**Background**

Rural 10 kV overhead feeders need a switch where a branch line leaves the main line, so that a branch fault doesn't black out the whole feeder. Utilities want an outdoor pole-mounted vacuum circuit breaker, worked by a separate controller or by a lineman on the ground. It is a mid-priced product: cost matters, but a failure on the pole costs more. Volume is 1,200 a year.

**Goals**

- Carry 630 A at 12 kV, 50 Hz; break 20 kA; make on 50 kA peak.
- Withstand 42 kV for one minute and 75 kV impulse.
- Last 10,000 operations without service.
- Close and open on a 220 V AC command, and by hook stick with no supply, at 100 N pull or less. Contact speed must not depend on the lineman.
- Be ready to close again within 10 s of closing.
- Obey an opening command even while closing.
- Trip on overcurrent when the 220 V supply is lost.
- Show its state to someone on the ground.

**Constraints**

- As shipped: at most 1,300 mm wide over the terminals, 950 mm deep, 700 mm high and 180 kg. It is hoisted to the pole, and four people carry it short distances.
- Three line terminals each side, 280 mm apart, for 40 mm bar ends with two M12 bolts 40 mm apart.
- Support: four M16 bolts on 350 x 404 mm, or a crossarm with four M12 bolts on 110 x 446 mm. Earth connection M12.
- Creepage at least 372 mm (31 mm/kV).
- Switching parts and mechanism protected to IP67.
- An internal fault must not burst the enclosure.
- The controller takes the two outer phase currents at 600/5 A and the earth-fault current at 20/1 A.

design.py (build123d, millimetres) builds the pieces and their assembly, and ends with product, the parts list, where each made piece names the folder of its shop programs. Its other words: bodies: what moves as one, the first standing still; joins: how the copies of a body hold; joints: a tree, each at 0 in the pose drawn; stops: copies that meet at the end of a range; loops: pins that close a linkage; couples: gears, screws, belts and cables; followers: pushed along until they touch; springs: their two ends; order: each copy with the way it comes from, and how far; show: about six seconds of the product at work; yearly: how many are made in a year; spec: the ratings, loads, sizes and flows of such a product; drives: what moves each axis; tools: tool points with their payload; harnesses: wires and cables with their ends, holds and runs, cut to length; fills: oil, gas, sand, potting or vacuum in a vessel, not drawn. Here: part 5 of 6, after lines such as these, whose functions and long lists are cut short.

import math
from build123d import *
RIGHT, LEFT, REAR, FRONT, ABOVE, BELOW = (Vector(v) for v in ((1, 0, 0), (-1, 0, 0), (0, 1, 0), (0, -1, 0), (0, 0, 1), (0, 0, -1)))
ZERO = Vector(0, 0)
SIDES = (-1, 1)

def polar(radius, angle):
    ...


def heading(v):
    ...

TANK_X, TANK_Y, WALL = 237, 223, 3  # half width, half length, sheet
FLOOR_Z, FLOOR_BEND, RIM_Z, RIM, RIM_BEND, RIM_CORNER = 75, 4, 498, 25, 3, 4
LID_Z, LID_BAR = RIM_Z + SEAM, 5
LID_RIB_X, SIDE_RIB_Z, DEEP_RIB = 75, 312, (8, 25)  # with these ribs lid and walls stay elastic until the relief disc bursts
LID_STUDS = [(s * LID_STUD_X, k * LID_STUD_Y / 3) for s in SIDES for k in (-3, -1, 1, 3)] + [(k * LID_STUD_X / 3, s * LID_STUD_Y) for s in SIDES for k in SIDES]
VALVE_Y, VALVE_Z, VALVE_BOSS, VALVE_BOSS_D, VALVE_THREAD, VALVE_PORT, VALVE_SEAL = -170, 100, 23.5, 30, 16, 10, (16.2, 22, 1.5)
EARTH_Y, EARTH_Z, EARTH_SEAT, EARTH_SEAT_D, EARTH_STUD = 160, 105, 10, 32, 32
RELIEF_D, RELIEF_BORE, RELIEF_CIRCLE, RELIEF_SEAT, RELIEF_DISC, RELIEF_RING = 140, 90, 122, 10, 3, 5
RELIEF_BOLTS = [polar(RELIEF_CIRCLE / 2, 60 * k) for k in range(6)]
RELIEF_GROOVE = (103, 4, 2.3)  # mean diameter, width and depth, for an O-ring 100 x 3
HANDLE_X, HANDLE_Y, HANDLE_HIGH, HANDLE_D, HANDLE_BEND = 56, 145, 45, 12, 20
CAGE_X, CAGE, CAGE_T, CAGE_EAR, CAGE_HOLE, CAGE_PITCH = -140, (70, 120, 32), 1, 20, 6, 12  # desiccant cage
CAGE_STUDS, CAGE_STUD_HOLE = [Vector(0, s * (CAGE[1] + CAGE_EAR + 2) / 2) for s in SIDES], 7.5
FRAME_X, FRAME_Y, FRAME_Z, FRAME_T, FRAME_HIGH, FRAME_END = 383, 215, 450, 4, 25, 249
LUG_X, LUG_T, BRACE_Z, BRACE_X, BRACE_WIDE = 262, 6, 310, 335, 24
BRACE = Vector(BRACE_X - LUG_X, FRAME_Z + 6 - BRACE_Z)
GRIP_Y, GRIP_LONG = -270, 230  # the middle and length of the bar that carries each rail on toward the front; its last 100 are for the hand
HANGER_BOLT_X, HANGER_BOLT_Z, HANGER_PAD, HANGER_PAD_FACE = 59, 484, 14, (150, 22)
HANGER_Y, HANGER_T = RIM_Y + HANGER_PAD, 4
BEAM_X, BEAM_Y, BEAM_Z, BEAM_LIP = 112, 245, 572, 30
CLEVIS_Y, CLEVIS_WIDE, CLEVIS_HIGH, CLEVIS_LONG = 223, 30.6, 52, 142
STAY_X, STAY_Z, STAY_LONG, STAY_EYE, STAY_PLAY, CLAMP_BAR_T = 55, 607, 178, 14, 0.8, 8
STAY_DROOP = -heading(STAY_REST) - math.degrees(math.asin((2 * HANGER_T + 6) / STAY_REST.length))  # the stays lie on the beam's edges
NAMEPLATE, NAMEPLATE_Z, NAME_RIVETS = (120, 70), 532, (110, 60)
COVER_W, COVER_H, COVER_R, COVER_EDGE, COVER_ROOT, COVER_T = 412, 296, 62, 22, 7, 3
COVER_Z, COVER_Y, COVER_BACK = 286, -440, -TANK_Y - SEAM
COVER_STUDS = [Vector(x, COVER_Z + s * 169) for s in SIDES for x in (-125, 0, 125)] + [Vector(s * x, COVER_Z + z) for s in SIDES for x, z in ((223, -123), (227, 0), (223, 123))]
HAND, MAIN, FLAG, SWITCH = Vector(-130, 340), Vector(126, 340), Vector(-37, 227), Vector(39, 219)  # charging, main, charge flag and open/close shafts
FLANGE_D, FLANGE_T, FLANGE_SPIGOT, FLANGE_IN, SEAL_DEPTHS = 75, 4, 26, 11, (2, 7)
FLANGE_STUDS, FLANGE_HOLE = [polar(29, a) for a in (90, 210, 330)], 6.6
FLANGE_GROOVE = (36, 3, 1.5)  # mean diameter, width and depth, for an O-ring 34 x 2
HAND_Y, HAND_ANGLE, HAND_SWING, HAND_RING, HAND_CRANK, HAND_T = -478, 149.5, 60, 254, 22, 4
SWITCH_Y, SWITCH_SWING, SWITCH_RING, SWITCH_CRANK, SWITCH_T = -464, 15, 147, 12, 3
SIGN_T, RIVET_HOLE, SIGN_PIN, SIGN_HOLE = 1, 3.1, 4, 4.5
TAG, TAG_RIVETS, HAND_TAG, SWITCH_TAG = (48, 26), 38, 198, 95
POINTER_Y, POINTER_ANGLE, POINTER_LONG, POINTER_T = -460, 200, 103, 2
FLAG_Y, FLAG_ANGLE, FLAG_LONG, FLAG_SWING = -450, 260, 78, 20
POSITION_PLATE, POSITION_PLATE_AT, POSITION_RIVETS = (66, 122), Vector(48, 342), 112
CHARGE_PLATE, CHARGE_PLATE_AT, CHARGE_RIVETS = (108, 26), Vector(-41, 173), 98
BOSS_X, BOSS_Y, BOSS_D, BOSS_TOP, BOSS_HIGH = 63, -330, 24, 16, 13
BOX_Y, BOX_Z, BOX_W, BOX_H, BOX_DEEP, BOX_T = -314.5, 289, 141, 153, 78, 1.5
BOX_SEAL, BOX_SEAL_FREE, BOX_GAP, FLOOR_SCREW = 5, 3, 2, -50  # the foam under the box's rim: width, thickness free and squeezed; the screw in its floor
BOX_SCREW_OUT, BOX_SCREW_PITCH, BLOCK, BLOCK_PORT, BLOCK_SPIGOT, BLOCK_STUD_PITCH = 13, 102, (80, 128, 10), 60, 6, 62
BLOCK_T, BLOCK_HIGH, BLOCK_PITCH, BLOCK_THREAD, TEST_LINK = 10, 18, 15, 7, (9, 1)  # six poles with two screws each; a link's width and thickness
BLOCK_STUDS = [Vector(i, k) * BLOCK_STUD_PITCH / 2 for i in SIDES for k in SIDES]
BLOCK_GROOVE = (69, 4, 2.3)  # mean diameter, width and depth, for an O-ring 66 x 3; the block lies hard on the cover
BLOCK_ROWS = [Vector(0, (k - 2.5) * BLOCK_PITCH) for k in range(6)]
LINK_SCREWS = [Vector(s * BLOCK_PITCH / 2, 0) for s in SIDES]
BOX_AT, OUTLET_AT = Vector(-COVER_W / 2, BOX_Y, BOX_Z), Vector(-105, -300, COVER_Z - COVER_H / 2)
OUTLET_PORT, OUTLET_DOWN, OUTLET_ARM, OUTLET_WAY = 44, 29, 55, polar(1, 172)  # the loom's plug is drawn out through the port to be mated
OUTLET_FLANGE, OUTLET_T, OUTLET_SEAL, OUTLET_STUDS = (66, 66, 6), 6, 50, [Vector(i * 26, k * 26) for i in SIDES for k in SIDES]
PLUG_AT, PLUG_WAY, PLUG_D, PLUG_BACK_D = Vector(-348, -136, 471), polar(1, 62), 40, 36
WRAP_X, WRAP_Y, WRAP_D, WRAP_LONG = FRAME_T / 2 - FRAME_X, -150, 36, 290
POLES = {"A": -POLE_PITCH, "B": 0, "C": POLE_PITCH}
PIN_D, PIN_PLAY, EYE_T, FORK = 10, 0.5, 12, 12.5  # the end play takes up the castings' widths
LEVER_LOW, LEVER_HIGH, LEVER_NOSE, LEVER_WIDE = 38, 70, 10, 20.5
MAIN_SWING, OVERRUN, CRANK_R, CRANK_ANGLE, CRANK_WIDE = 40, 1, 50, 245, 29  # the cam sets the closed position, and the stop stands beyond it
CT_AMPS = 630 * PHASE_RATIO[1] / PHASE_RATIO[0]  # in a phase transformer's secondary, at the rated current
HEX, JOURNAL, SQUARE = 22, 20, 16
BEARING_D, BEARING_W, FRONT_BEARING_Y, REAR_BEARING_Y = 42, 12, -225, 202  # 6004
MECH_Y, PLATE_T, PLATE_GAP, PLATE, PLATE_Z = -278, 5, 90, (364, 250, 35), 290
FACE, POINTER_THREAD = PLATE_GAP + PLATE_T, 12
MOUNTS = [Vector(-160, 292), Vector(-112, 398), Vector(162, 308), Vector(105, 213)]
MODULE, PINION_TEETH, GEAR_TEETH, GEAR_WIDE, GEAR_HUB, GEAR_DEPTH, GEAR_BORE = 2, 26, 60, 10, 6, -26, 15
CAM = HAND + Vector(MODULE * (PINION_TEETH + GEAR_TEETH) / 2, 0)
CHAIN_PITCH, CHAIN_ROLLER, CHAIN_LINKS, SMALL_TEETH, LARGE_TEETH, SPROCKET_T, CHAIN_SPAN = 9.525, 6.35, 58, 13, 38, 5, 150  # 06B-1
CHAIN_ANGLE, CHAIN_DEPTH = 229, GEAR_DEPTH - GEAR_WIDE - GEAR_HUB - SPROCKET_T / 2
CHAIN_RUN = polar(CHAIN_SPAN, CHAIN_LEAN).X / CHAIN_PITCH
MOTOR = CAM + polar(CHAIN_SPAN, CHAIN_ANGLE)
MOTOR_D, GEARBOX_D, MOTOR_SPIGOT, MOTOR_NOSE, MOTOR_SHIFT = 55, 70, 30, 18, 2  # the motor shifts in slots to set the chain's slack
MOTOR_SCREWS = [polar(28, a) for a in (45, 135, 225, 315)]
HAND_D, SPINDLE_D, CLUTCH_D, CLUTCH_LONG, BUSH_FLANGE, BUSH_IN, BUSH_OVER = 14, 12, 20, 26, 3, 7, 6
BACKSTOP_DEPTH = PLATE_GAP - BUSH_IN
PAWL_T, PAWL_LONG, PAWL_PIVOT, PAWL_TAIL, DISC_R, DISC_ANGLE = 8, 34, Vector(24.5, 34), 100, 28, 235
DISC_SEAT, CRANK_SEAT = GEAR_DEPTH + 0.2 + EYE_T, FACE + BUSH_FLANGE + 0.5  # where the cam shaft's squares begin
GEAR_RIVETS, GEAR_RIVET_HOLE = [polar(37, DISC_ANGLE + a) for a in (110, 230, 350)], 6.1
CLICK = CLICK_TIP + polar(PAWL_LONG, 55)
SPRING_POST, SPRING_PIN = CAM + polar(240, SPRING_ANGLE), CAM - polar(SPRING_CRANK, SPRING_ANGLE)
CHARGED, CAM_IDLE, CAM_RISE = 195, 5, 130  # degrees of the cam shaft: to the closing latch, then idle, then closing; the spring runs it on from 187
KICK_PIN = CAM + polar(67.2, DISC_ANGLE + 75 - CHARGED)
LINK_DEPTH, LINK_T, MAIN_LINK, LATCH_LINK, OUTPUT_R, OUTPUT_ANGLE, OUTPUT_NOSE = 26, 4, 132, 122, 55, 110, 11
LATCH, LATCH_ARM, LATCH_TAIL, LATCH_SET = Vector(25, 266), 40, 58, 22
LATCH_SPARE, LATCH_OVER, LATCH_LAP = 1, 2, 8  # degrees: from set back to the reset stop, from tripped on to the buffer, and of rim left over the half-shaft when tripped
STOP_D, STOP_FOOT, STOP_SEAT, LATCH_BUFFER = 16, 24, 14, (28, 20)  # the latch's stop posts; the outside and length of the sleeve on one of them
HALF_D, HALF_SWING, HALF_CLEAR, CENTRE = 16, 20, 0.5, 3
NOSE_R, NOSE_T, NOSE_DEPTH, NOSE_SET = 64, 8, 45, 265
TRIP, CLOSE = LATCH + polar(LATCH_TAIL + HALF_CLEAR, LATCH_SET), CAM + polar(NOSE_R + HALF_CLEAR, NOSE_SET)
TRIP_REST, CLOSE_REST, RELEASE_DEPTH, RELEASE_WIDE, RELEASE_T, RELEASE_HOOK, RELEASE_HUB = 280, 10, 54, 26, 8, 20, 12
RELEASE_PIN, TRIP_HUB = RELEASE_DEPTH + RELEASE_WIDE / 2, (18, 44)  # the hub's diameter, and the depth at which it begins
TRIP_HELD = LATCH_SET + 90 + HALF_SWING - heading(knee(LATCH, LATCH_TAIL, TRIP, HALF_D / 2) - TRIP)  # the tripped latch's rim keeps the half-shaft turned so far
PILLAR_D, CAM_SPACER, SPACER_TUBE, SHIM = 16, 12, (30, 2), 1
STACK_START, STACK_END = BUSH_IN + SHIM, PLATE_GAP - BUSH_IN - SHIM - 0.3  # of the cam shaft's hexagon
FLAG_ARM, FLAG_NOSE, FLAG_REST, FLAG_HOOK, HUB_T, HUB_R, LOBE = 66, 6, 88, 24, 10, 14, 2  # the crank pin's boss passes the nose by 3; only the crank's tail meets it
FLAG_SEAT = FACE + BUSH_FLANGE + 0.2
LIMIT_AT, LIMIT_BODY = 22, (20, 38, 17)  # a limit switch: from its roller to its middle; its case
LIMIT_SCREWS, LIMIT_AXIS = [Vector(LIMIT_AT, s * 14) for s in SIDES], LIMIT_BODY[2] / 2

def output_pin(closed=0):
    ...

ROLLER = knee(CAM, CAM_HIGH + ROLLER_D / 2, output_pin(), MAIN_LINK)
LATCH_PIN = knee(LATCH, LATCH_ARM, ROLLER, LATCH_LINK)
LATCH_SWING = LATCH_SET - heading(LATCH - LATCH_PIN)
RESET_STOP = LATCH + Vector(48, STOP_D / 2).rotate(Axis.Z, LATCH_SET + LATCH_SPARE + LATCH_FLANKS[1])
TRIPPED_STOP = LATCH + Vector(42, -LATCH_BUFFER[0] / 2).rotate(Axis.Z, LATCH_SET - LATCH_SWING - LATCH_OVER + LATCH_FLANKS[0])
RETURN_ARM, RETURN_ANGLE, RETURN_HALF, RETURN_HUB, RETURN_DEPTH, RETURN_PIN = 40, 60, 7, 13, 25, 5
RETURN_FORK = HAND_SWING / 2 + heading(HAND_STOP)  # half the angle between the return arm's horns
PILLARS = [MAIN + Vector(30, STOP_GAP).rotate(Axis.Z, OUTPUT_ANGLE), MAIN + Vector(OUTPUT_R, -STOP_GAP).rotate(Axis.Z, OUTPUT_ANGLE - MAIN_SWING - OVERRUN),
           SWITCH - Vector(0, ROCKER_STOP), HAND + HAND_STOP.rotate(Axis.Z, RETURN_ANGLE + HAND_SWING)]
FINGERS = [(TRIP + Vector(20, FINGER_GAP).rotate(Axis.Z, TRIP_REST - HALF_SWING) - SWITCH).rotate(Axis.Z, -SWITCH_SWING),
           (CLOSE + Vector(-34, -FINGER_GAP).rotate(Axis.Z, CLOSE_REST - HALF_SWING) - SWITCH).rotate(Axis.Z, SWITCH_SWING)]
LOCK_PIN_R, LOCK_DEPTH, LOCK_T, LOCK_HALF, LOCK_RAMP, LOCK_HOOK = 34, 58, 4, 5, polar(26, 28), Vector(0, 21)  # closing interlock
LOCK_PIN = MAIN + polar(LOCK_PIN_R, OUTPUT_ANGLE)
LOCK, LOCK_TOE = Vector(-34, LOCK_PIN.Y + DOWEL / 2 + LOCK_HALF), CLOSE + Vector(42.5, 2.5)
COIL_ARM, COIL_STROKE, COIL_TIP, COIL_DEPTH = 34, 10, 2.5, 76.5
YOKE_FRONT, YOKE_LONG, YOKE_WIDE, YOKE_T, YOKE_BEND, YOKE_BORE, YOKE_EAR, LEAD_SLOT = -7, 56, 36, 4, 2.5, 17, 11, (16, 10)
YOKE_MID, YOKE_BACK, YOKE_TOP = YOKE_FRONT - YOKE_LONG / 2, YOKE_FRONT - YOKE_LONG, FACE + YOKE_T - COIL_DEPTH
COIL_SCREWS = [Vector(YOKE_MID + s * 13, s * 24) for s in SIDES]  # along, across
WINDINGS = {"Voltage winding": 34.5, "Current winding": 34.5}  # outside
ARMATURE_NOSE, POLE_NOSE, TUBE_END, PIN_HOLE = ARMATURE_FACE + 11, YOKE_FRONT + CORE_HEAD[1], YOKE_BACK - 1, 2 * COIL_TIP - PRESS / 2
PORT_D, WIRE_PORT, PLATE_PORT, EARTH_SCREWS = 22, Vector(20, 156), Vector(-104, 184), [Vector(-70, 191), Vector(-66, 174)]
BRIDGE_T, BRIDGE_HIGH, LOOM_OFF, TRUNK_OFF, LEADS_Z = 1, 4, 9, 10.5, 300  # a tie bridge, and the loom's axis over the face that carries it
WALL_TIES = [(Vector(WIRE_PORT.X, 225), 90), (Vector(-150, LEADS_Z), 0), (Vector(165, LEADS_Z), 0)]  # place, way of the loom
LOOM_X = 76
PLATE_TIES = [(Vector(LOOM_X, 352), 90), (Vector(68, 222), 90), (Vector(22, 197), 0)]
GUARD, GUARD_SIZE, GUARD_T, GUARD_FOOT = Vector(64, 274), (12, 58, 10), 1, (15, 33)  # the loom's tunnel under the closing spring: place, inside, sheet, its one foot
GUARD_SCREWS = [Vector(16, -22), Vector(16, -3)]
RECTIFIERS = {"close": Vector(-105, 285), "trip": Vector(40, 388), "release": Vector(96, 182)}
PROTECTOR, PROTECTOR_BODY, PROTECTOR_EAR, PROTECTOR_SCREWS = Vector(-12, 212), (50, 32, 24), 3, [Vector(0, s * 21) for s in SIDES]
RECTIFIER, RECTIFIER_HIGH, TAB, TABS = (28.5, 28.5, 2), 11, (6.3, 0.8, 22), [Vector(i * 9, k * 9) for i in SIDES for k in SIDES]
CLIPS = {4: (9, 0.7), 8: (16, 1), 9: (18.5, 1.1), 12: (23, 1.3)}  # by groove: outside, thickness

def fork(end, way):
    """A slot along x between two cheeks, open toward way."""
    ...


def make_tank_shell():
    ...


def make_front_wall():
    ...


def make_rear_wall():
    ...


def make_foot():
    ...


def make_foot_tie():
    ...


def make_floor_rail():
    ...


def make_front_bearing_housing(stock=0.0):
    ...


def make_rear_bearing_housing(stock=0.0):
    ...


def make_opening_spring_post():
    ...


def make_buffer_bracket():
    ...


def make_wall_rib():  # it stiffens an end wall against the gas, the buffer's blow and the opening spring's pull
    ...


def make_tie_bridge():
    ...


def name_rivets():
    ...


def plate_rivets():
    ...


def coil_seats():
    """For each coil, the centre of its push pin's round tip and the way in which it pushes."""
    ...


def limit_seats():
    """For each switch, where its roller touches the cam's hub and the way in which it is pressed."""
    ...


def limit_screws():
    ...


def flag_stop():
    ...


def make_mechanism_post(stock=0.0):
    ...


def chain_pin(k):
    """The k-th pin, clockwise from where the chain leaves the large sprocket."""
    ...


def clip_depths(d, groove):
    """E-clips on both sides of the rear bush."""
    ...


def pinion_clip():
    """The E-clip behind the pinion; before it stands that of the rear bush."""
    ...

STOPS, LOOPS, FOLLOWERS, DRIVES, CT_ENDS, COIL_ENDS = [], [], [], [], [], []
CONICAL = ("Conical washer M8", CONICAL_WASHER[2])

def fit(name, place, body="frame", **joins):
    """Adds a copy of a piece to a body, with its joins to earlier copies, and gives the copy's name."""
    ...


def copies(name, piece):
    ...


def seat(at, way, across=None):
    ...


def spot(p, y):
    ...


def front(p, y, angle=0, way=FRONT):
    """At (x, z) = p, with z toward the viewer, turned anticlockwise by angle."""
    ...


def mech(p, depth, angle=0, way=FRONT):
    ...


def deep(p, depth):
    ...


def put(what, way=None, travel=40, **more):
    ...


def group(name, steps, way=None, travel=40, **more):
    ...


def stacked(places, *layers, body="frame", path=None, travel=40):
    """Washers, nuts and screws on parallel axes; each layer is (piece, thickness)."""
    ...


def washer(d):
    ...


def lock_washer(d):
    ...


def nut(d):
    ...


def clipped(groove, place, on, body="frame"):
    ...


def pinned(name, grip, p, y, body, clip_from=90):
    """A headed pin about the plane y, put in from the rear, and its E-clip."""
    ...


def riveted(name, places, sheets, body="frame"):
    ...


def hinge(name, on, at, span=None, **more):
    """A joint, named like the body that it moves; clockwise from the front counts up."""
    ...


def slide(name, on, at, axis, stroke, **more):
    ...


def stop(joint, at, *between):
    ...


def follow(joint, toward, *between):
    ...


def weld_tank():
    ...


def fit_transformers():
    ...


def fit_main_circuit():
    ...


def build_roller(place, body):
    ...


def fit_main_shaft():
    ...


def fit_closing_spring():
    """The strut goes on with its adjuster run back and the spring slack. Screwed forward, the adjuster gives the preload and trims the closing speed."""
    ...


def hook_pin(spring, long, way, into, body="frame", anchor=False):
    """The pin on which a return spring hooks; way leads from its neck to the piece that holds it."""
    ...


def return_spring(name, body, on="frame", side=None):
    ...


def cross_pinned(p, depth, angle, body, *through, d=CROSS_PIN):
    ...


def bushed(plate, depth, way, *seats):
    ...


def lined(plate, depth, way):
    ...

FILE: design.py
def build_rear_plate():
    plate = fit("Rear plate", mech(ZERO, -PLATE_T))
    motor = [fit("Motor case", mech(MOTOR, 0)), fit("Motor shaft", mech(MOTOR, 0), "motor")]
    stops = [fit("Latch stop", mech(p, 0)) for p in (RESET_STOP, TRIPPED_STOP)]
    gain = 0.97 * LARGE_TEETH / SMALL_TEETH  # after the chain's loss; the peak is what the roller clutch bears
    DRIVES.append({"joint": "charging gear", "by": motor, "rated": 12 * gain, "peak": 17 * gain, "speed": 120 * SMALL_TEETH / LARGE_TEETH, "brake": False})
    return [put(plate), bushed(plate, -PLATE_T, REAR, (JOURNAL, CAM), (JOURNAL, MAIN), (HAND_D, HAND), (SPINDLE_D, SWITCH)), lined(plate, 0, FRONT),
            put(fit("Kick pin", mech(KICK_PIN, 0, way=REAR), press=plate), REAR), put(fit("Holding pawl post", mech(CLICK, 0), weld=plate), REAR),
            *[hook_pin(name, long, way, plate, anchor=True) for name, long, way in
              (("charging lever", 20, REAR), ("trip latch", 20, REAR), ("rocker left", 45, REAR), ("rocker right", 45, REAR), ("holding pawl", 25, FRONT))],
            put(motor, FRONT, 60), *stacked([mech(MOTOR + p, -PLATE_T, way=REAR) for p in MOTOR_SCREWS], washer(5), lock_washer(5), ("Cap screw M5x16", 0)),
            put([fit("Pillar", mech(p, 0)) for p in PILLARS] + [fit("Closing spring post", mech(SPRING_POST, 0)), *stops], FRONT),
            *stacked([mech(p, -PLATE_T, way=REAR) for p in (*PILLARS, SPRING_POST, RESET_STOP, TRIPPED_STOP)], CONICAL, ("Cap screw M8x20", 0)),
            put(fit("Latch buffer", mech(TRIPPED_STOP, STOP_SEAT)), FRONT), clipped(12, mech(TRIPPED_STOP, STOP_SEAT + LATCH_BUFFER[1] + PIN_PLAY, 180), stops[1]),
            put(fit("CT protector", mech(PROTECTOR, 0)), FRONT), *stacked([mech(PROTECTOR + p, PROTECTOR_EAR) for p in PROTECTOR_SCREWS], lock_washer(4), ("Pan screw M4x8", 0))]


def build_linkage():
    body, links, y, face = "cam shaft", ("front latch link", "rear latch link"), MECH_Y - LINK_DEPTH, LINK_DEPTH - EYE_T / 2
    cam = fit("Closing cam", mech(CAM, face), body)
    steps = [put(fit(name, mech(CAM, depth), body), FRONT, 110) for name, depth in
             (("Shim 20", BUSH_IN), ("Cam shaft", 0), ("Cam spacer", STACK_START), ("Cam spacer", face + EYE_T), ("Shim 26", NOSE_DEPTH - SHIM), ("Closing latch", NOSE_DEPTH),
              ("Latch spacer", NOSE_DEPTH + NOSE_T), ("Shim 20", STACK_END))]
    angle = LATCH_SET - LATCH_SWING
    latch, pivot = fit("Trip latch", mech(LATCH, face, angle), "trip latch"), fit("Latch shaft", mech(LATCH, 0, angle), "trip latch")
    _, roller_steps = build_roller(front(ROLLER, y), "main link")
    crank = fit("Output crank", front(MAIN, y, OUTPUT_ANGLE), "main shaft")
    inner = [fit("Latch link", front(LATCH_PIN, y + s * (LEVER_WIDE - LINK_T) / 2, heading(ROLLER - LATCH_PIN)), name) for s, name in zip(SIDES, links)]
    outer = [fit("Main link", front(ROLLER, y + s * (CRANK_WIDE - LINK_T) / 2, heading(output_pin() - ROLLER)), "main link") for s in SIDES]
    way, half = spot(polar(-1, OUTPUT_ANGLE), 0), fit("Trip half-shaft", mech(TRIP, 0, -TRIP_HELD), "trip shaft")
    linkage = group("linkage", [
        put(latch), put(pivot, FRONT), cross_pinned(LATCH, LINK_DEPTH, angle + 90, "trip latch", latch, pivot), hook_pin("trip latch", 20, FRONT, latch, "trip latch"),
        put(inner, ABOVE), *pinned("Short pin", LEVER_WIDE, LATCH_PIN, y, "trip latch", 270), put(cam, LEFT, 120), *roller_steps, put(outer, ABOVE), *pinned("Long pin", CRANK_WIDE, ROLLER, y, "main link"),
        *group("output crank", [put(crank), put(fit("Interlock pin", mech(LOCK_PIN, LOCK_DEPTH + LOCK_T + 1.5, way=REAR), "main shaft", press=crank), FRONT)], BELOW),
        *pinned("Long pin", CRANK_WIDE, output_pin(), y, "main link"), put(fit("Output shaft", mech(MAIN, 0), "main shaft"), FRONT, 70),
        put(fit("Set screw M6x10", seat(spot(MAIN, y) + way * (HEX / 2 + 10), way), "main shaft"), way, 12),
        *group("trip shaft", [put(half), hook_pin("trip shaft", 14, REAR, half, "trip shaft")], path=[spot(polar(HALF_D, LATCH_SET), 0), FRONT * 220])], FRONT, 140)
    # The latch resets by its own spring once the cam's hollow faces the roller; any of the three releases frees it
    hinge("trip latch", "frame", spot(LATCH, y), [-LATCH_SWING - LATCH_SPARE, LATCH_OVER], after={"charging gear": CHARGED, "cam shaft": 0, "trip coil": COIL_STROKE, "main shaft": 0})
    hinge("main link", "main shaft", spot(output_pin(), y))
    for name in links:
        hinge(name, "trip latch", spot(LATCH_PIN, y))
        LOOPS.append({"between": ["main link", name], "at": spot(ROLLER, y), "axis": REAR})
    stop("trip latch", -LATCH_SWING - LATCH_SPARE, latch, "Latch stop-1")
    stop("trip latch", LATCH_OVER, latch, "Latch buffer-1")
    stop("main shaft", 0, crank, "Pillar-1")
    stop("main shaft", MAIN_SWING + OVERRUN, crank, "Pillar-2")
    return steps[:3] + linkage + steps[3:]


def build_releases():
    steps, body = [], "switch lever"
    spindle = fit("Switch shaft", mech(SWITCH, 0), body)
    rocker = fit("Switch rocker", mech(SWITCH, NOSE_DEPTH), body, weld=spindle)
    fingers = [fit("Dowel 8x14", mech(SWITCH + p, NOSE_DEPTH - 0.5), body, press=rocker) for p in FINGERS]
    steps += group("rocker", [put(spindle), put(rocker, REAR, 70), put(fingers, FRONT), *[hook_pin(name, 14, FRONT, rocker, body) for name in ("rocker left", "rocker right")],
                              clipped(9, mech(SWITCH, clip_depths(SPINDLE_D, 9)[1]), spindle, body)], FRONT, 140,
                   turn={"at": deep(SWITCH, 0), "axis": FRONT, "angle": 0.5 - SWITCH_SWING})  # it swings in behind the trip half-shaft's arm
    hinge(body, "frame", deep(SWITCH, FACE), [-SWITCH_SWING, SWITCH_SWING])
    for s in SIDES:
        stop(body, s * SWITCH_SWING, rocker, "Pillar-3")
    body = "trip shaft"
    hinge(body, "frame", deep(TRIP, FACE - 2), [-TRIP_HELD, HALF_SWING + 1 - TRIP_HELD])
    follow(body, -1, "Trip half-shaft-1", fingers[0], "Push pin-2", "Push pin-3", "Trip latch-1")

    body = "closing shaft"
    half, lever = fit("Closing half-shaft", mech(CLOSE, 0), body), fit("Release lever", mech(CLOSE, RELEASE_DEPTH, CLOSE_REST), body)
    steps += group(body, [put(half), put(lever, FRONT, 50), cross_pinned(CLOSE, RELEASE_PIN, CLOSE_REST + 90, body, half, lever), hook_pin(body, 14, REAR, lever, body)], FRONT, 140)
    hinge(body, "frame", deep(CLOSE, FACE - 2), [0, HALF_SWING + 1])
    follow(body, -1, lever, fingers[1], "Push pin-1")
    body = "charging lever"
    spindle, lever = fit("Charging shaft", mech(HAND, 0), body), fit("Return arm", mech(HAND, RETURN_DEPTH, RETURN_ANGLE), body)
    steps += group("charging shaft", [put(spindle), put(lever, REAR, 80), cross_pinned(HAND, RETURN_DEPTH, RETURN_ANGLE + RETURN_FORK, body, spindle, lever, d=RETURN_PIN),
                                      hook_pin(body, 20, FRONT, lever, body), clipped(12, mech(HAND, clip_depths(HAND_D, 12)[1]), spindle, body)], FRONT, 180)
    hinge(body, "frame", deep(HAND, FACE), [-HAND_SWING, 0])
    for at in (0, -HAND_SWING):
        stop(body, at, lever, "Pillar-4")
    return steps


def build_solenoid(body, p, angle):
    way, kind = spot(polar(1, angle), 0), "Current winding" if body == "overcurrent release" else "Voltage winding"
    place = seat(deep(p, COIL_DEPTH), way, FRONT.cross(way))
    middle = place * Pos(0, 0, YOKE_MID)
    yoke, bobbin = fit("Coil yoke", place), fit("Coil bobbin", middle)
    winding, pole = fit(kind, middle, glue=bobbin), fit("Pole piece", place, press=yoke)
    tube, armature = fit("Guide tube", place, press=yoke), fit("Armature", place, body)
    pin = fit("Push pin", place, body, press=armature)
    clip = clipped(4, place * Pos(0, 0, POLE_NOSE) * Rot(0, 0, 90), pin, body)
    slide(body, "frame", middle.position, way, COIL_STROKE)  # the half-shaft's spring pushes it back
    stop(body, 0, clip["put"][0], pole)
    stop(body, COIL_STROKE, armature, tube)
    DRIVES.append({"joint": body, "by": [yoke, armature], "rated": 40, "peak": 55, "speed": 1000, "brake": False})  # for 50 ms at 220 V; the release's pull grows with the fault current
    COIL_ENDS.append({"on": winding, "by": "solder", "at": middle.position + FRONT * WINDINGS[kind] / 2, "out": FRONT, "row": way, "pitch": 4})
    guard = fit("Lead grommet", mech(p + polar(YOKE_MID, angle), FACE + YOKE_T, angle), snap=yoke)
    magnet = [put(yoke), put(guard, FRONT), *group(body + " bobbin", [put(bobbin), put(winding, in_place="wound")], REAR), put(pole, way), put(tube, -way, 60)]
    plunger = [*group(body, [put(armature), put(pin, way)], -way, 80), clip]
    screws = stacked([mech(p + q.rotate(Axis.Z, angle), FACE + YOKE_T) for q in COIL_SCREWS], lock_washer(4), ("Cap screw M4x10", 0))
    before, after = (plunger, []) if body == "trip coil" else ([], plunger)
    return group(body + " magnet", magnet + before, FRONT, 50) + screws + after


def build_interlock(plate):
    body = "interlock"
    post, lever = fit("Interlock post", mech(LOCK, FACE), press=plate), fit("Interlock lever", mech(LOCK, LOCK_DEPTH), body)
    hinge(body, "frame", deep(LOCK, LOCK_DEPTH + LOCK_T / 2), [-1, 3])
    follow(body, 1, lever, "Interlock pin-1", "Release lever-1", "Pillar-1")
    return [put(post, REAR), *group(body, [put(lever), hook_pin(body, 20, REAR, lever, body)], REAR), clipped(8, mech(LOCK, LOCK_DEPTH - 1.2), post), return_spring(body, body)]


def build_front_plate():
    plate, body = fit("Front plate", mech(ZERO, PLATE_GAP)), "charge flag"
    rest = fit("Dowel 8x14", mech(flag_stop(), PLATE_GAP), press=plate)
    housing = fit("Backstop housing", mech(CAM, BACKSTOP_DEPTH), weld=plate)
    steps = [put(plate), put(housing, FRONT), put([fit("Tie bridge", mech(p, FACE, way), weld=plate) for p, way in PLATE_TIES], FRONT),
             *[step for name, (p, way) in coil_seats().items() for step in build_solenoid(name, p, way)],
             put(fit(f"Grommet {PLATE_T}", mech(PLATE_PORT, FACE), snap=plate), FRONT), *stacked([mech(p, FACE) for p in EARTH_SCREWS], lock_washer(4), ("Pan screw M4x8", 0)),
             bushed(plate, FACE, FRONT, (JOURNAL, MAIN), (HAND_D, HAND), (SPINDLE_D, SWITCH), (SPINDLE_D, FLAG)), lined(plate, PLATE_GAP, REAR), put(rest, FRONT),
             *[hook_pin(name, long, way, plate, anchor=True) for name, long, way in (("trip shaft", 14, FRONT), ("closing shaft", 14, FRONT), ("interlock", 25, FRONT), (body, 25, REAR))]]
    steps += [*stacked([mech(p, FACE) for p in RECTIFIERS.values()], ("Rectifier", RECTIFIER_HIGH), lock_washer(4), ("Cap screw M4x16", 0)), *build_interlock(plate)]
    spindle, lever = fit("Flag shaft", mech(FLAG, 0), body), fit("Flag lever", mech(FLAG, FLAG_SEAT), body)
    steps += [*group("flag", [put(spindle), put(lever, REAR), cross_pinned(FLAG, FLAG_SEAT + HUB_T / 2, 0, body, spindle, lever), hook_pin(body, 14, REAR, lever, body)], FRONT),
              clipped(9, mech(FLAG, PLATE_GAP - CLIPS[9][1] - 0.1, 180), spindle, body), return_spring(body, body)]
    hinge(body, "frame", deep(FLAG, FACE), [-FLAG_SWING - 15, 0])
    follow(body, 1, lever, "Spring crank-1")
    stop(body, 0, lever, rest)

    steps = [*group("front plate", steps, FRONT, 170), *stacked([mech(p, FACE) for p in PILLARS], CONICAL, ("Cap screw M8x20", 0)),
             *[return_spring(name, name) for name in ("trip shaft", "closing shaft", "trip latch")],  # only now, so that no shaft stands askew as the plate goes on
             return_spring("charging lever", "charging lever", side=ABOVE), *[return_spring(name, "switch lever") for name in ("rocker left", "rocker right")],
             clipped(12, mech(HAND, clip_depths(HAND_D, 12)[0]), "Charging shaft-1", "charging lever"),
             clipped(9, mech(SWITCH, clip_depths(SPINDLE_D, 9)[0]), "Switch shaft-1", "switch lever")]
    hub = CRANK_SEAT
    cam = fit("Auxiliary cam", mech(MAIN, hub), "main shaft")
    steps += [put(cam, FRONT, 100), cross_pinned(MAIN, hub + HUB_T / 2, 0, "main shaft", cam, "Output shaft-1")]
    for name, (p, way) in limit_seats().items():
        switch = [fit("Limit switch", mech(p, FACE, way)), fit("Limit switch plunger", mech(p, FACE, way), name)]
        steps.append(put(switch, FRONT))
        slide(name, "frame", deep(p + polar(14, way), FACE + LIMIT_AXIS), spot(polar(1, way), 0), LOBE + 1)
        follow(name, -1, switch[1], lever if name == "motor switch" else cam)
    # The backstop lets the cam shaft turn forward only. What a closing leaves over goes back into the spring, and the shaft stays where it stops, with the roller on the cam's dwell
    body, place = "cam shaft", mech(CAM, BACKSTOP_DEPTH)
    steps.append(put([fit("Backstop inner ring", place, body, press="Cam shaft-1"), fit("Backstop outer ring", place, press=housing)], FRONT))
    crank = fit("Spring crank", mech(CAM, hub), body)
    pin = fit("Crank pin", mech(SPRING_PIN, hub), body, weld=crank)
    return steps + [*stacked([mech(p, FACE + LIMIT_BODY[2]) for p in limit_screws()], lock_washer(4), ("Cap screw M4x25", 0)),
                    *group("spring crank", [put(crank), put(pin, FRONT)], FRONT),
                    *stacked([mech(CAM, hub + HUB_T)], ("Large washer M8", 2), ("Button screw M8x16", 0), body=body)]


def build_charging_drive():
    body = "hand pinion"
    pinion = fit("Hand pinion", mech(HAND, GEAR_DEPTH), body)
    steps = [*group(body, [put(pinion), put(fit("Roller clutch", mech(HAND, GEAR_DEPTH - GEAR_WIDE), body, press=pinion), REAR)], REAR),
             clipped(12, mech(HAND, pinion_clip()), "Charging shaft-1", "charging lever")]
    hinge(body, "frame", deep(HAND, GEAR_DEPTH - 5))

    gear, body = "charging gear", "drive pawl"
    disc = fit("Drive disc", mech(CAM, GEAR_DEPTH + 0.2, DISC_ANGLE), "cam shaft")
    wheel, ring = fit("Charging gear", mech(CAM, GEAR_DEPTH), gear), fit("Large sprocket", mech(CAM, CHAIN_DEPTH), gear)
    pivot = CAM + PAWL_PIVOT.rotate(Axis.Z, DISC_ANGLE)
    pin, pawl = fit("Drive pawl pin", mech(pivot, GEAR_DEPTH), gear, press=wheel), fit("Drive pawl", mech(pivot, GEAR_DEPTH + 0.2, DISC_ANGLE), body)
    back = CHAIN_DEPTH - SPROCKET_T / 2
    steps += [put(disc, REAR), *group("charging wheel", [
        put(wheel), put(fit("Wrapped bush 15", mech(CAM, GEAR_DEPTH - 0.5), gear, press=wheel), FRONT),
        put(ring, REAR), riveted("Rivet 6x21", [mech(CAM + p, GEAR_DEPTH) for p in GEAR_RIVETS], [wheel, ring], gear), put(pin, FRONT),
        hook_pin(body, 25, REAR, wheel, gear, anchor=True), put(pawl, FRONT), hook_pin(body, 14, REAR, pawl, body),
        clipped(8, mech(pivot, GEAR_DEPTH + PAWL_T + 0.4, DISC_ANGLE + PAWL_TAIL), pin, gear), return_spring(body, body, gear)], REAR, 50),
        clipped(12, mech(CAM, back - 1.5), "Cam shaft-1", "cam shaft")]
    # The gear turns freely; it is the cam shaft that waits at its latch for the closing coil or the switch lever
    hinge(gear, "frame", deep(CAM, GEAR_DEPTH - 5), after={"closing coil": COIL_STROKE, "cam shaft": 0})
    hinge("cam shaft", gear, deep(CAM, GEAR_DEPTH - 5), after={"closing coil": COIL_STROKE, gear: 0})  # it runs in the rear plate's bush and the backstop, and its angle counts from the gear
    hinge(body, gear, deep(pivot, GEAR_DEPTH + 4), [-20, 0])
    follow(body, 1, pawl, disc, "Kick pin-1")

    body = "holding pawl"
    click = fit("Holding pawl", mech(CLICK, GEAR_DEPTH - 1 - PAWL_T), body)
    steps += [*group(body, [put(click), hook_pin(body, 14, REAR, click, body)], REAR),
              clipped(8, mech(CLICK, GEAR_DEPTH - PAWL_T - 2.2, 270), "Holding pawl post-1"), return_spring(body, body)]
    hinge(body, "frame", deep(CLICK, GEAR_DEPTH - 5), [-15, 0])
    follow(body, 1, click, wheel)

    seated = heading(chain_pin(math.ceil(CHAIN_RUN)) - Vector(CHAIN_SPAN, 0))
    small = fit("Motor sprocket", mech(MOTOR, CHAIN_DEPTH, CHAIN_ANGLE + seated), "motor")
    steps += [*group("motor sprocket", [put(small), put(fit("Roller clutch", mech(MOTOR, back), "motor", press=small), REAR)], REAR),
              clipped(12, mech(MOTOR, back - 1.3), "Motor shaft-1", "motor"), put(fit("Chain", mech(CAM, CHAIN_DEPTH, CHAIN_ANGLE)), in_place="opened")]
    hinge("motor", "frame", deep(MOTOR, -10))
    return steps


def fit_mechanism():
    steps = build_rear_plate() + build_linkage() + build_releases() + build_front_plate() + build_charging_drive()
    return group("mechanism", steps, FRONT, 70) + [*stacked([mech(p, 0) for p in MOUNTS], lock_washer(10), ("Cap screw M10x25", 0), travel=130),
                                                   put(fit("Loom guard", mech(GUARD, FACE)), FRONT), *stacked([mech(GUARD + p, FACE + GUARD_T) for p in GUARD_SCREWS], lock_washer(4), ("Pan screw M4x6", 0)),
                                                   *fit_closing_spring()]


def fit_cover():
    cover = fit("Mechanism cover", front(ZERO, COVER_BACK))
    box, outlet = seat(BOX_AT, LEFT, FRONT), seat(OUTLET_AT, BELOW, OUTLET_WAY)
    outlet_studs = [outlet * Pos(p) for p in OUTLET_STUDS]
    studs, poles = [box * Pos(p) for p in BLOCK_STUDS], box * Pos(0, 0, BLOCK_HIGH)
    shafts = ((HAND, HAND_D), (MAIN, SPINDLE_D), (FLAG, SPINDLE_D), (SWITCH, SPINDLE_D))
    plates = [fit("Position plate", front(POSITION_PLATE_AT, COVER_Y)), fit("Charge plate", front(CHARGE_PLATE_AT, COVER_Y))]
    steps = [put(fit("Cover gasket", front(ZERO, -TANK_Y)), FRONT, 280), *stacked([front(p, -TANK_Y) for p in COVER_STUDS], ("Gasket stop", 0)), *group("cover", [
        put(cover), put(fit("Cover boss", Pos(BOSS_X, BOSS_Y, COVER_Z + COVER_H / 2), weld=cover), ABOVE),
        put([fit("Weld stud M5x16", front(p + q, COVER_Y), weld=cover) for p, _ in shafts for q in FLANGE_STUDS], FRONT),
        put([fit("Weld stud M5x20", at, weld=cover) for at in studs], LEFT), put(fit("Box collar", box, weld=cover), LEFT),
        put([fit("Weld stud M5x16", at, weld=cover) for at in outlet_studs], BELOW),
        put([fit("Sign pin", front(p, COVER_Y), weld=cover, stake=plates[k // 2]) for k, p in enumerate(plate_rivets())], FRONT)], FRONT, 280), put(plates, FRONT)]
    for k, side in enumerate((BELOW, ABOVE, LEFT, RIGHT)):
        steps += stacked([front(p, COVER_BACK - COVER_T, 30) for p in COVER_STUDS[3 * k:3 * k + 3]], washer(8), lock_washer(8), nut(8), path=[FRONT * 25, side * 60, FRONT * 250])
    # With the cover on, the looms' plugs are drawn out through the two open ports and mated; then block and outlet shut the ports
    screws = [poles * Pos(row + p + ABOVE * (0 if k % 2 else TEST_LINK[1])) for k, row in enumerate(BLOCK_ROWS) for p in LINK_SCREWS]
    steps += [*group("terminal block", [put(fit("Terminal block", box)), put(fit("O-ring 66x3", box * Pos(0, 0, BLOCK_GROOVE[2] / 2)), RIGHT)], LEFT),
              *stacked([at * Pos(0, 0, BLOCK_T) for at in studs], washer(5), lock_washer(5), nut(5)),
              *stacked([poles * Pos(p) for p in BLOCK_ROWS[::2]], ("Test link", 0)), *stacked(screws, lock_washer(4), ("Pan screw M4x6", 0)),
              *group("outlet", [put(fit("Cable outlet", outlet)), put(fit("O-ring 50x2", outlet * Pos(0, 0, FLANGE_GROOVE[2] / 2)), ABOVE)], BELOW),
              *stacked([at * Pos(0, 0, OUTLET_T) for at in outlet_studs], washer(5), lock_washer(5), nut(5), travel=50)]
    for p, d in shafts:
        flange = fit("Charging flange" if d == HAND_D else "Shaft flange", front(p, COVER_Y))
        steps += group(flange.lower(), [put(flange), *[put(fit(f"O-ring {d}x2", front(p, COVER_Y + z)), REAR) for z in SEAL_DEPTHS],
                                        put(fit("O-ring 34x2", front(p, COVER_Y - 0.75)), REAR)], FRONT, 70)
        steps += stacked([front(p + q, COVER_Y - FLANGE_T) for q in FLANGE_STUDS], washer(5), lock_washer(5), nut(5))
    return steps


def fit_levers():
    steps = []
    for name, place, t, crank, rings, tags, tag, d, top in (
            ("Charging lever", front(HAND, HAND_Y, HAND_ANGLE), HAND_T, HAND_CRANK, [HAND_RING], [HAND_TAG], "Charging tag", 10, [nut(10), ("Dome nut M10", 0)]),
            ("Switch lever", front(SWITCH, SWITCH_Y), SWITCH_T, SWITCH_CRANK, [-SWITCH_RING, SWITCH_RING], [-SWITCH_TAG, SWITCH_TAG], "Lever tag", 8, [nut(8)])):
        body = name.lower()
        lever = fit(name, place, body)
        parts = [put(lever), *[put(fit("Pull ring", place * Pos(x, 0, crank + t / 2), body, weld=lever), FRONT) for x in rings]]
        for x in tags:
            plate = fit(tag, place * Pos(x, 0, crank + t), body)
            parts += [put(plate, FRONT), riveted(f"Rivet 3x{t + SIGN_T}", [place * Pos(x + s * TAG_RIVETS / 2, 0, crank + t + SIGN_T) for s in SIDES], [plate, lever], body)]
        steps += group(body, parts, FRONT) + stacked([place * Pos(0, 0, t)], washer(d), *top, body=body)
    return [put(fit("Charge pointer", front(FLAG, FLAG_Y, FLAG_ANGLE), "charge flag"), FRONT),
            *stacked([front(FLAG, FLAG_Y - POINTER_T)], washer(8), ("Dome nut M8", 0), body="charge flag"),
            put(fit("Position pointer", front(MAIN, POINTER_Y, POINTER_ANGLE), "main shaft"), FRONT),
            *stacked([front(MAIN, POINTER_Y - POINTER_T)], ("Large washer M5", 1.2), ("Pan screw M5x10", 0), body="main shaft"), *steps]


def fit_lid():
    top = LID_Z + WALL
    lid = fit("Lid", Pos(0, 0, LID_Z))
    ring = top + RELIEF_SEAT + RELIEF_DISC
    under = {s: [ABOVE * 17, RIGHT * s * RELIEF_D, ABOVE * 60] for s in SIDES}  # the way in beneath a handle
    studs = [seat(p + Vector(CAGE_X, 0, LID_Z), BELOW) for p in CAGE_STUDS]
    steps = [put(fit("Lid gasket", Pos(0, 0, RIM_Z)), ABOVE), *stacked([Pos(x, y, RIM_Z) for x, y in LID_STUDS], ("Gasket stop", 0)), *group("lid", [
        put(lid), *[put([fit(name, Pos(0, 0, top) * Rot(0, 0, a), weld=lid) for a in (0, 180)], ABOVE) for name in ("Lid side bar", "Lid end bar")],
        put(fit("Relief seat", Pos(0, 0, top), weld=lid), ABOVE), put([fit("Lid handle", Pos(s * HANDLE_X, 0, top), weld=lid) for s in SIDES], ABOVE),
        put([fit("Lid rib", seat((s * LID_RIB_X, 0, LID_Z), BELOW, REAR), weld=lid) for s in SIDES], BELOW), put([fit("Weld stud M5x12", at, weld=lid) for at in studs], BELOW),
        put(fit("O-ring 100x3", Pos(0, 0, top + RELIEF_SEAT - RELIEF_GROOVE[2] / 2)), path=under[1]),
        put(fit("Bursting disc", Pos(0, 0, top + RELIEF_SEAT)), path=under[1]), put(fit("Relief ring", Pos(0, 0, ring)), path=under[1]),
        *[put(fit("Bolt M6x16", Pos(p + ABOVE * (ring + RELIEF_RING))), path=under[SIDES[p.X > 0]]) for p in RELIEF_BOLTS],
        *group("desiccant", [put(fit("Desiccant cage", Pos(CAGE_X, 0, LID_Z))), put(fit("Desiccant bag", Pos(CAGE_X, 0, LID_Z)), ABOVE)], BELOW),
        *stacked([at * Pos(0, 0, CAGE_T) for at in studs], washer(5), nut(5))], ABOVE, 50)]
    return steps + [*stacked([Pos(x, y, top + LID_BAR) for x, y in LID_STUDS], washer(8), lock_washer(8), nut(8)),
                    *group("valve", stacked([seat((-TANK_X - VALVE_BOSS, VALVE_Y, VALVE_Z), LEFT)], ("Sealing ring", VALVE_SEAL[2]), ("Filling valve", 0)), LEFT),
                    *stacked([seat((TANK_X + EARTH_SEAT, EARTH_Y, EARTH_Z), RIGHT)], washer(12), lock_washer(12), nut(12))]


def fit_frames():
    steps = []
    for angle in (0, 180):
        side = Rot(0, 0, angle)
        frame = fit("Carrying frame", side * Pos(0, 0, FRAME_Z))
        braces = [fit("Frame brace", side * front(Vector(LUG_X, BRACE_Z), y, heading(BRACE)), weld=frame) for y in (-FRAME_Y, FRAME_Y + FRAME_T)]
        out = polar(1, angle)
        grip = fit("Frame grip", seat(out * FRAME_X + Vector(0, GRIP_Y, FRAME_Z), out, REAR), weld=frame)
        steps += group(frame.lower(), [put(frame), put(braces, BELOW), put(grip, out)], out)
        for s in SIDES:
            ends = [(Vector(LUG_X, FRAME_Z), FRAME_Y), (Vector(LUG_X, BRACE_Z), FRAME_Y + FRAME_T)]
            steps += stacked([side * front(p, s * y, way=REAR * s) for p, y in ends], washer(10), ("Bolt M10x25", 0))
            steps += stacked([side * front(p, s * (y - FRAME_T - LUG_T), way=FRONT * s) for p, y in ends], nut(10))
    return steps


def fit_hanger():
    beam = fit("Hanger beam", Pos(0, 0, BEAM_Z))
    ends = [fit("Hanger end", front(ZERO, y), weld=beam) for y in (-HANGER_Y, HANGER_Y + HANGER_T)]
    face = -HANGER_Y - HANGER_T
    plate = fit("Nameplate", front(Vector(0, NAMEPLATE_Z), face))
    steps = group("hanger", [put(beam), put(ends, BELOW), put([fit("Stay clevis", Pos(0, s * CLEVIS_Y, BEAM_Z), weld=beam) for s in SIDES], ABOVE),
                             put(plate, FRONT), riveted("Rivet 3x5", [front(p, face - SIGN_T) for p in name_rivets()], [plate, ends[0]])], ABOVE, 70)
    for s in SIDES:
        steps += stacked([front(Vector(k * HANGER_BOLT_X, HANGER_BOLT_Z), -s * face, way=REAR * s) for k in SIDES], washer(12), lock_washer(12), ("Bolt M12x22", 0))
    # Each stay: its end, its side, how far out its washer stands, how far its clamp bar hangs down, and how far it swings over
    for body, s, k, out, droop, swing in (("front left stay", -1, -1, 132, 9, 193), ("front right stay", -1, 1, 74, None, 189),
                                          ("rear left stay", 1, -1, 129, 35, 191), ("rear right stay", 1, 1, 148, None, 197)):
        pivot = Vector(k * STAY_X, STAY_Z)
        way = spot(polar(1, 90 - k * (90 + STAY_DROOP)), 0)
        place = seat(spot(pivot, s * CLEVIS_Y), way, way.cross(REAR))
        stay = fit("Stay", place, body)
        parts = [put(stay)]
        if droop:
            parts.append(put(fit("Clamp bar", place * Pos(0, 0, out - CLAMP_BAR_T) * Rot(0, 0, -90 + droop), body), way, 60))  # it can turn and slide on the stay
        slack = [(name, t + STAY_PLAY) for name, t in (washer(12), lock_washer(12))]  # the nuts are drawn tight only on the crossarm
        parts += stacked([place * Pos(0, 0, out)], *slack, nut(12), body=body, travel=STAY_LONG - out + 5)
        steps += group(body, parts, ABOVE) + [put([fit("Stay spacer", front(pivot, s * CLEVIS_Y + i * (CLEVIS_WIDE / 2 - HANGER_T), way=FRONT * i)) for i in SIDES], ABOVE)]
        steps += [put(fit("Bolt M12x60", front(pivot, s * (CLEVIS_Y - CLEVIS_WIDE / 2), way=FRONT * s)), FRONT * s, 65)]
        steps += stacked([front(pivot, s * (CLEVIS_Y + CLEVIS_WIDE / 2), way=REAR * s)], washer(12), ("Lock nut M12", 0))
        hinge(body, "frame", spot(pivot, s * CLEVIS_Y), sorted([0, -k * swing]), holds_by="hand")
        stop(body, 0, stay, beam)
    return steps

def fit_cable():
    wrap = fit("Rail wrap", seat((WRAP_X, WRAP_Y, FRAME_Z), REAR, RIGHT), glue="Carrying frame-2")
    plug = fit("Control plug", seat(PLUG_AT, PLUG_WAY, ABOVE))
    place = seat(BOX_AT, LEFT, FRONT)
    box = fit("Terminal box", place)
    return [put(fit("Box gasket", place), LEFT), *group("terminal box", [put(box), put(fit("Box roof", place, weld=box), ABOVE)], LEFT),
            *stacked([seat(BOX_AT + Vector(-BOX_SCREW_OUT, -FLOOR_SCREW, -BOX_H / 2), BELOW)], ("Pan screw M4x8", 0)),
            *stacked([seat(BOX_AT + Vector(-BOX_SCREW_OUT, -BOX_W / 2, s * BOX_SCREW_PITCH / 2), FRONT) for s in SIDES], ("Pan screw M4x8", 0)),
            put(wrap, ABOVE), put(plug, ABOVE), *[put(fit(name, Location(), tie=[wrap, plug]), in_place="tied") for name in ("Front cable tie", "Rear cable tie")]]


# ==== Harnesses

def dressed(*runs):
    return [{"via": run, "dressed": True} for run in runs]


def block_socket(s):
    return {"on": "Terminal block-1", "by": "Mini-Fit 2x3", "at": BOX_AT + Vector(BLOCK_SPIGOT, s * 11, 0), "out": RIGHT, "row": ABOVE, "fitted_in_place": True}


def transformer_leads():
    x, y = TANK_X - WALL - LOOM_OFF, WALL + LOOM_OFF - TANK_Y
    nets = ["I0", "I0N", "IA", "IAN", "IC", "ICN"]
    holds = {name: {"tie": f"Tie bridge-{k + 1}", "at": spot(p, y), "along": spot(polar(1, way), 0)} for k, (name, (p, way)) in enumerate(zip(("port", "left", "right"), WALL_TIES))}
    holds |= {"side": {"tie": "Tie bridge-4", "at": (x, 0, LEADS_Z), "along": REAR}, "tee": {"at": (WIRE_PORT.X, y, 265), "along": ABOVE},
              "zero": {"at": (-185, y, LEADS_Z), "along": RIGHT}, **{phase: {"at": (x, POLES[phase] - 52, LEADS_Z), "along": REAR} for phase in "AC"}}
    return {"name": "Transformer leads", "after": "Cap screw M10x25-4", "ends": {"block": block_socket(1), **dict(zip(nets, CT_ENDS))}, "holds": holds,
            "runs": dressed(["block", 440, (-150, -298, 298), (-122, -292, 304), (-103, -289, 288), (-98, -289, 262), (-90, -289, 215), (-60, -289, 168), (-10, -275, 155), spot(WIRE_PORT, -250), spot(WIRE_PORT, -204), "port"],
                            ["port", 40, "tee"], ["tee", 188, (-10, y, LEADS_Z), "left", 35, "zero"], ["tee", 163, (50, y, LEADS_Z), "right", 66, "A", 187, "side", 83, "C"],
                            *[[fork, long, net] for fork, net, long in zip(("zero", "zero", "A", "A", "C", "C"), nets, (79, 61, 50, 77, 50, 77))]),
            "wires": [[net, f"{net}.1", f"block.{k + 1}", f"1.5 mm2 {colour} flex", 1 if k < 2 else 5]
                      for k, (net, colour) in enumerate(zip(nets, ("white", "grey", "yellow", "black", "red", "brown")))]}


def mechanism_loom():
    y, trunk = MECH_Y - FACE - LOOM_OFF, MECH_Y - FACE - TRUNK_OFF
    tunnel = [deep(GUARD + Vector(0, s * GUARD_SIZE[1] / 2), FACE + GUARD_SIZE[2] / 2) for s in (1, 0, -1)]

    def fork(x, z, way):
        return {"at": (x, trunk, z), "along": way}

    ends = {"outlet": {"on": "Cable outlet-1", "by": "Mini-Fit 2x9", "at": OUTLET_AT + ABOVE * 12, "out": ABOVE, "row": RIGHT, "fitted_in_place": True},
            "block": {**block_socket(-1), "keyed": "coding rib"},
            "motor": {"on": "Motor case-1", "by": "lead", "at": deep(MOTOR + Vector(MOTOR_D / 2, 0), 120), "out": RIGHT},
            "protector": {"on": "CT protector-1", "by": "Mini-Fit 2x6", "at": deep(PROTECTOR - Vector(PROTECTOR_BODY[0] / 2, 0), 16), "out": LEFT, "row": ABOVE, "fitted_in_place": True},
            **{name: {"on": "Front plate-1", "by": "ring M4", "at": deep(p, FACE), "out": LEFT, "row": FRONT} for name, p in zip(("earth", "star earth"), EARTH_SCREWS)}}
    ends |= dict(zip(("close", "trip", "release"), COIL_ENDS))
    for k, (name, p) in enumerate(RECTIFIERS.items()):
        tabs = {pin: deep(p + q, FACE + TAB[2]) for pin, q in zip(("AC1", "PLUS", "MINUS", "AC2"), TABS)}
        ends[f"{name} bridge"] = {"on": f"Rectifier-{k + 1}", "by": "spade 6.3", "at": deep(p, FACE + TAB[2]), "out": FRONT, "pins": tabs}
    for k, (end, out, (p, way)) in enumerate(zip(("charged", "upper", "lower"), (RIGHT, LEFT, LEFT), limit_seats().values())):
        ends[end] = {"on": f"Limit switch-{k + 1}", "by": "ferrule", "at": spot(p + polar(LIMIT_AT, way), y) + out * LIMIT_BODY[1] / 2, "out": out, "row": ABOVE, "pitch": 3.5}
    holds = {f"t{k + 1}": {"tie": f"Tie bridge-{k + 5}", "at": spot(p, trunk), "along": spot(polar(1, way), 0)} for k, (p, way) in enumerate(PLATE_TIES)}
    holds |= {"f1": fork(LOOM_X - 4, 330, ABOVE), "f2": {"at": (100, y - 6, 204), "along": RIGHT}, "f3": fork(50, 200, RIGHT),
              "f7": {"at": (-97, -306, 198), "along": ABOVE}, "f4": {"at": (-35, y - 22, 180), "along": RIGHT},
              "f5": {"at": spot(PLATE_PORT, y + 4), "along": REAR}, "f6": {"at": spot(PLATE_PORT, -352), "along": REAR}}
    control = [("L", "outlet.1", "charged.1", "brown"), ("MOTOR", "charged.2", "motor.1", "black"), ("N", "motor.2", "outlet.2", "blue"),
               ("CLOSE", "outlet.3", "charged.3", "red"), ("READY", "charged.4", "upper.1", "red"), ("CLOSING COIL", "upper.2", "close bridge.AC1", "red"),
               ("CLOSE N", "close bridge.AC2", "outlet.4", "blue"),
               ("TRIP", "outlet.5", "upper.3", "orange"), ("TRIP COIL", "upper.4", "trip bridge.AC1", "orange"), ("TRIP N", "trip bridge.AC2", "outlet.6", "blue"),
               *[(f"{name.upper()} {pole}", f"{name} bridge.{pole}", f"{name}.{pin}", colour) for name in ("close", "trip") for pole, pin, colour in (("PLUS", 1, "violet"), ("MINUS", 2, "white"))],
               *[(net, f"lower.{k + 1}", f"outlet.{k + 7}", "grey") for k, net in enumerate(("OPEN 1", "OPEN 2", "SHUT 1", "SHUT 2"))]]
    # The block joins like pins of its two sockets, and the protector its pins 1 and 7, 2 and 8, 3 and 9, and all the others as the earthed star point.
    # The protector lies straight across each transformer, and shorts it to the star point when the control plug is out. Each current reaches the controller whole.
    # The release has two cores of its own and is dead in service: once the set level and delay are passed, the controller turns the faulted phase's current into it.
    currents = [("IA", "block.3", "protector.1", "yellow"), ("IA OUT", "protector.7", "outlet.11", "yellow"),
                ("IC", "block.5", "protector.2", "red"), ("IC OUT", "protector.8", "outlet.12", "red"),
                ("I0", "block.1", "protector.3", "white"), ("I0 OUT", "protector.9", "outlet.14", "white"),
                ("IAN", "block.4", "protector.4", "black"), ("ICN", "block.6", "protector.5", "brown"), ("I0N", "block.2", "protector.6", "grey"),
                ("RETURN", "outlet.13", "protector.10", "black"), ("I0 RETURN", "outlet.15", "protector.11", "grey"), ("STAR EARTH", "protector.12", "star earth.1", "green-yellow"),
                ("RELEASE", "outlet.17", "release bridge.AC1", "orange"), ("RELEASE RETURN", "release bridge.AC2", "outlet.18", "black"),
                ("RELEASE PLUS", "release bridge.PLUS", "release.1", "violet"), ("RELEASE MINUS", "release.2", "release bridge.MINUS", "white")]
    return {"name": "Mechanism loom", "after": "Cap screw M10x25-4", "ends": ends, "holds": holds,
            "runs": dressed(["upper", 39, "t1", 23, "f1", 111, *tunnel, "t2", 30, "f3", 29, "t3", 68, (-5, y - 18, 185), "f4", 85, (-90, y - 22, 182), "f5", 26, "f6"],
                            ["trip bridge", 94, (52, y - 42, 388), (72, y - 26, 386), (LOOM_X, y - 4, 374), "t1"], ["close bridge", 126, (-103, y - 42, 272), (-98, y - 24, 250), (-96, y - 8, 228), (-99, y - 10, 205), "f5"],
                            ["trip", 46, (50, y + 1, 326), "f1"], ["lower", 41, "f1"], ["charged", 69, (2, y - 4, 178), (-8, y - 20, 170), "f4"],
                            ["release", 72, (127, y + 1, 240), (127, y + 1, 220), "f2", 50, "f3"],
                            ["release bridge", 74, (100, y - 43, 190), (110, y - 36, 202), (114, y - 18, 205), "f2"],
                            ["close", 61, (-88, y - 8, 212), "f5"], ["motor", 52, "f5"], ["earth", 28, "f5"], ["star earth", 30, "f5"], ["protector", 54, "f7"],
                            ["f6", 128, (-112, -332, 180), (-140, -328, 172), (-152, -310, 174), (-132, -300, 182), "outlet"], ["f6", 50, "f7", 182, (-94, -303, 220), (-102, -303, 262), (-110, -312, 290), (-130, -322, 302), (-152, -325, 296), "block"]),
            "wires": [*[[net, a, b, f"0.75 mm2 {colour} flex", 0.3] for net, a, b, colour in control], *[[net, a, b, f"1.5 mm2 {colour} flex", CT_AMPS] for net, a, b, colour in currents],
                      ["PE", "outlet.16", "earth.1", "1.5 mm2 green-yellow flex"]]}


def control_cable():
    return {"name": "Control cable",
            "ends": {"outlet": {"on": "Cable outlet-1", "by": "lead", "at": OUTLET_AT + BELOW * OUTLET_DOWN + OUTLET_WAY * OUTLET_ARM, "out": OUTLET_WAY},
                     "plug": {"on": "Control plug-1", "by": "lead", "at": PLUG_AT, "out": -PLUG_WAY}},
            "runs": [["outlet", 662, (-245, -288, 130), (-326, -287, 180), (-388, -286, 250), (-431, -293, 375), (-424, -278, 437), (-408, -247, 470), (-383, -202, 483), "plug"]],
            "cables": [{"kind": kind, "d": 18, "from": "outlet", "to": "plug", "amps": amps} for kind, amps in (("14x1.5 cable", 0.3), ("7x2.5 cable", CT_AMPS))]}


hinge("main shaft", "frame", spot(MAIN, FRONT_BEARING_Y - BEARING_W / 2), [0, MAIN_SWING + OVERRUN], after={"trip latch": 0})
ORDER = weld_tank() + fit_transformers() + fit_main_circuit() + fit_main_shaft() + fit_mechanism() + fit_cover() + fit_levers() + fit_lid() + fit_frames() + fit_hanger() + fit_cable()

if __name__ == "__main__":
    assembly = Compound(children=[
        *copies("Foot", make_foot()),  # Foot
        *copies("Foot tie", make_foot_tie()),  # Foot tie
        *copies("Tank shell", make_tank_shell()),  # Tank shell
        *copies("Floor rail", make_floor_rail()),  # Floor rail
        *copies("Front wall", make_front_wall()),  # Front wall
        *copies("Rear wall", make_rear_wall()),  # Rear wall
        *copies("Front bearing housing", make_front_bearing_housing()),  # Front bearing housing
        *copies("Mechanism post", make_mechanism_post()),  # Mechanism post
        *copies("Tie bridge", make_tie_bridge()),  # Tie bridge
        *copies("Opening spring post", make_opening_spring_post()),  # Opening spring post
        *copies("Rear bearing housing", make_rear_bearing_housing()),  # Rear bearing housing
        *copies("Buffer bracket", make_buffer_bracket()),  # Buffer bracket
        *copies("Wall rib", make_wall_rib()),  # Wall rib
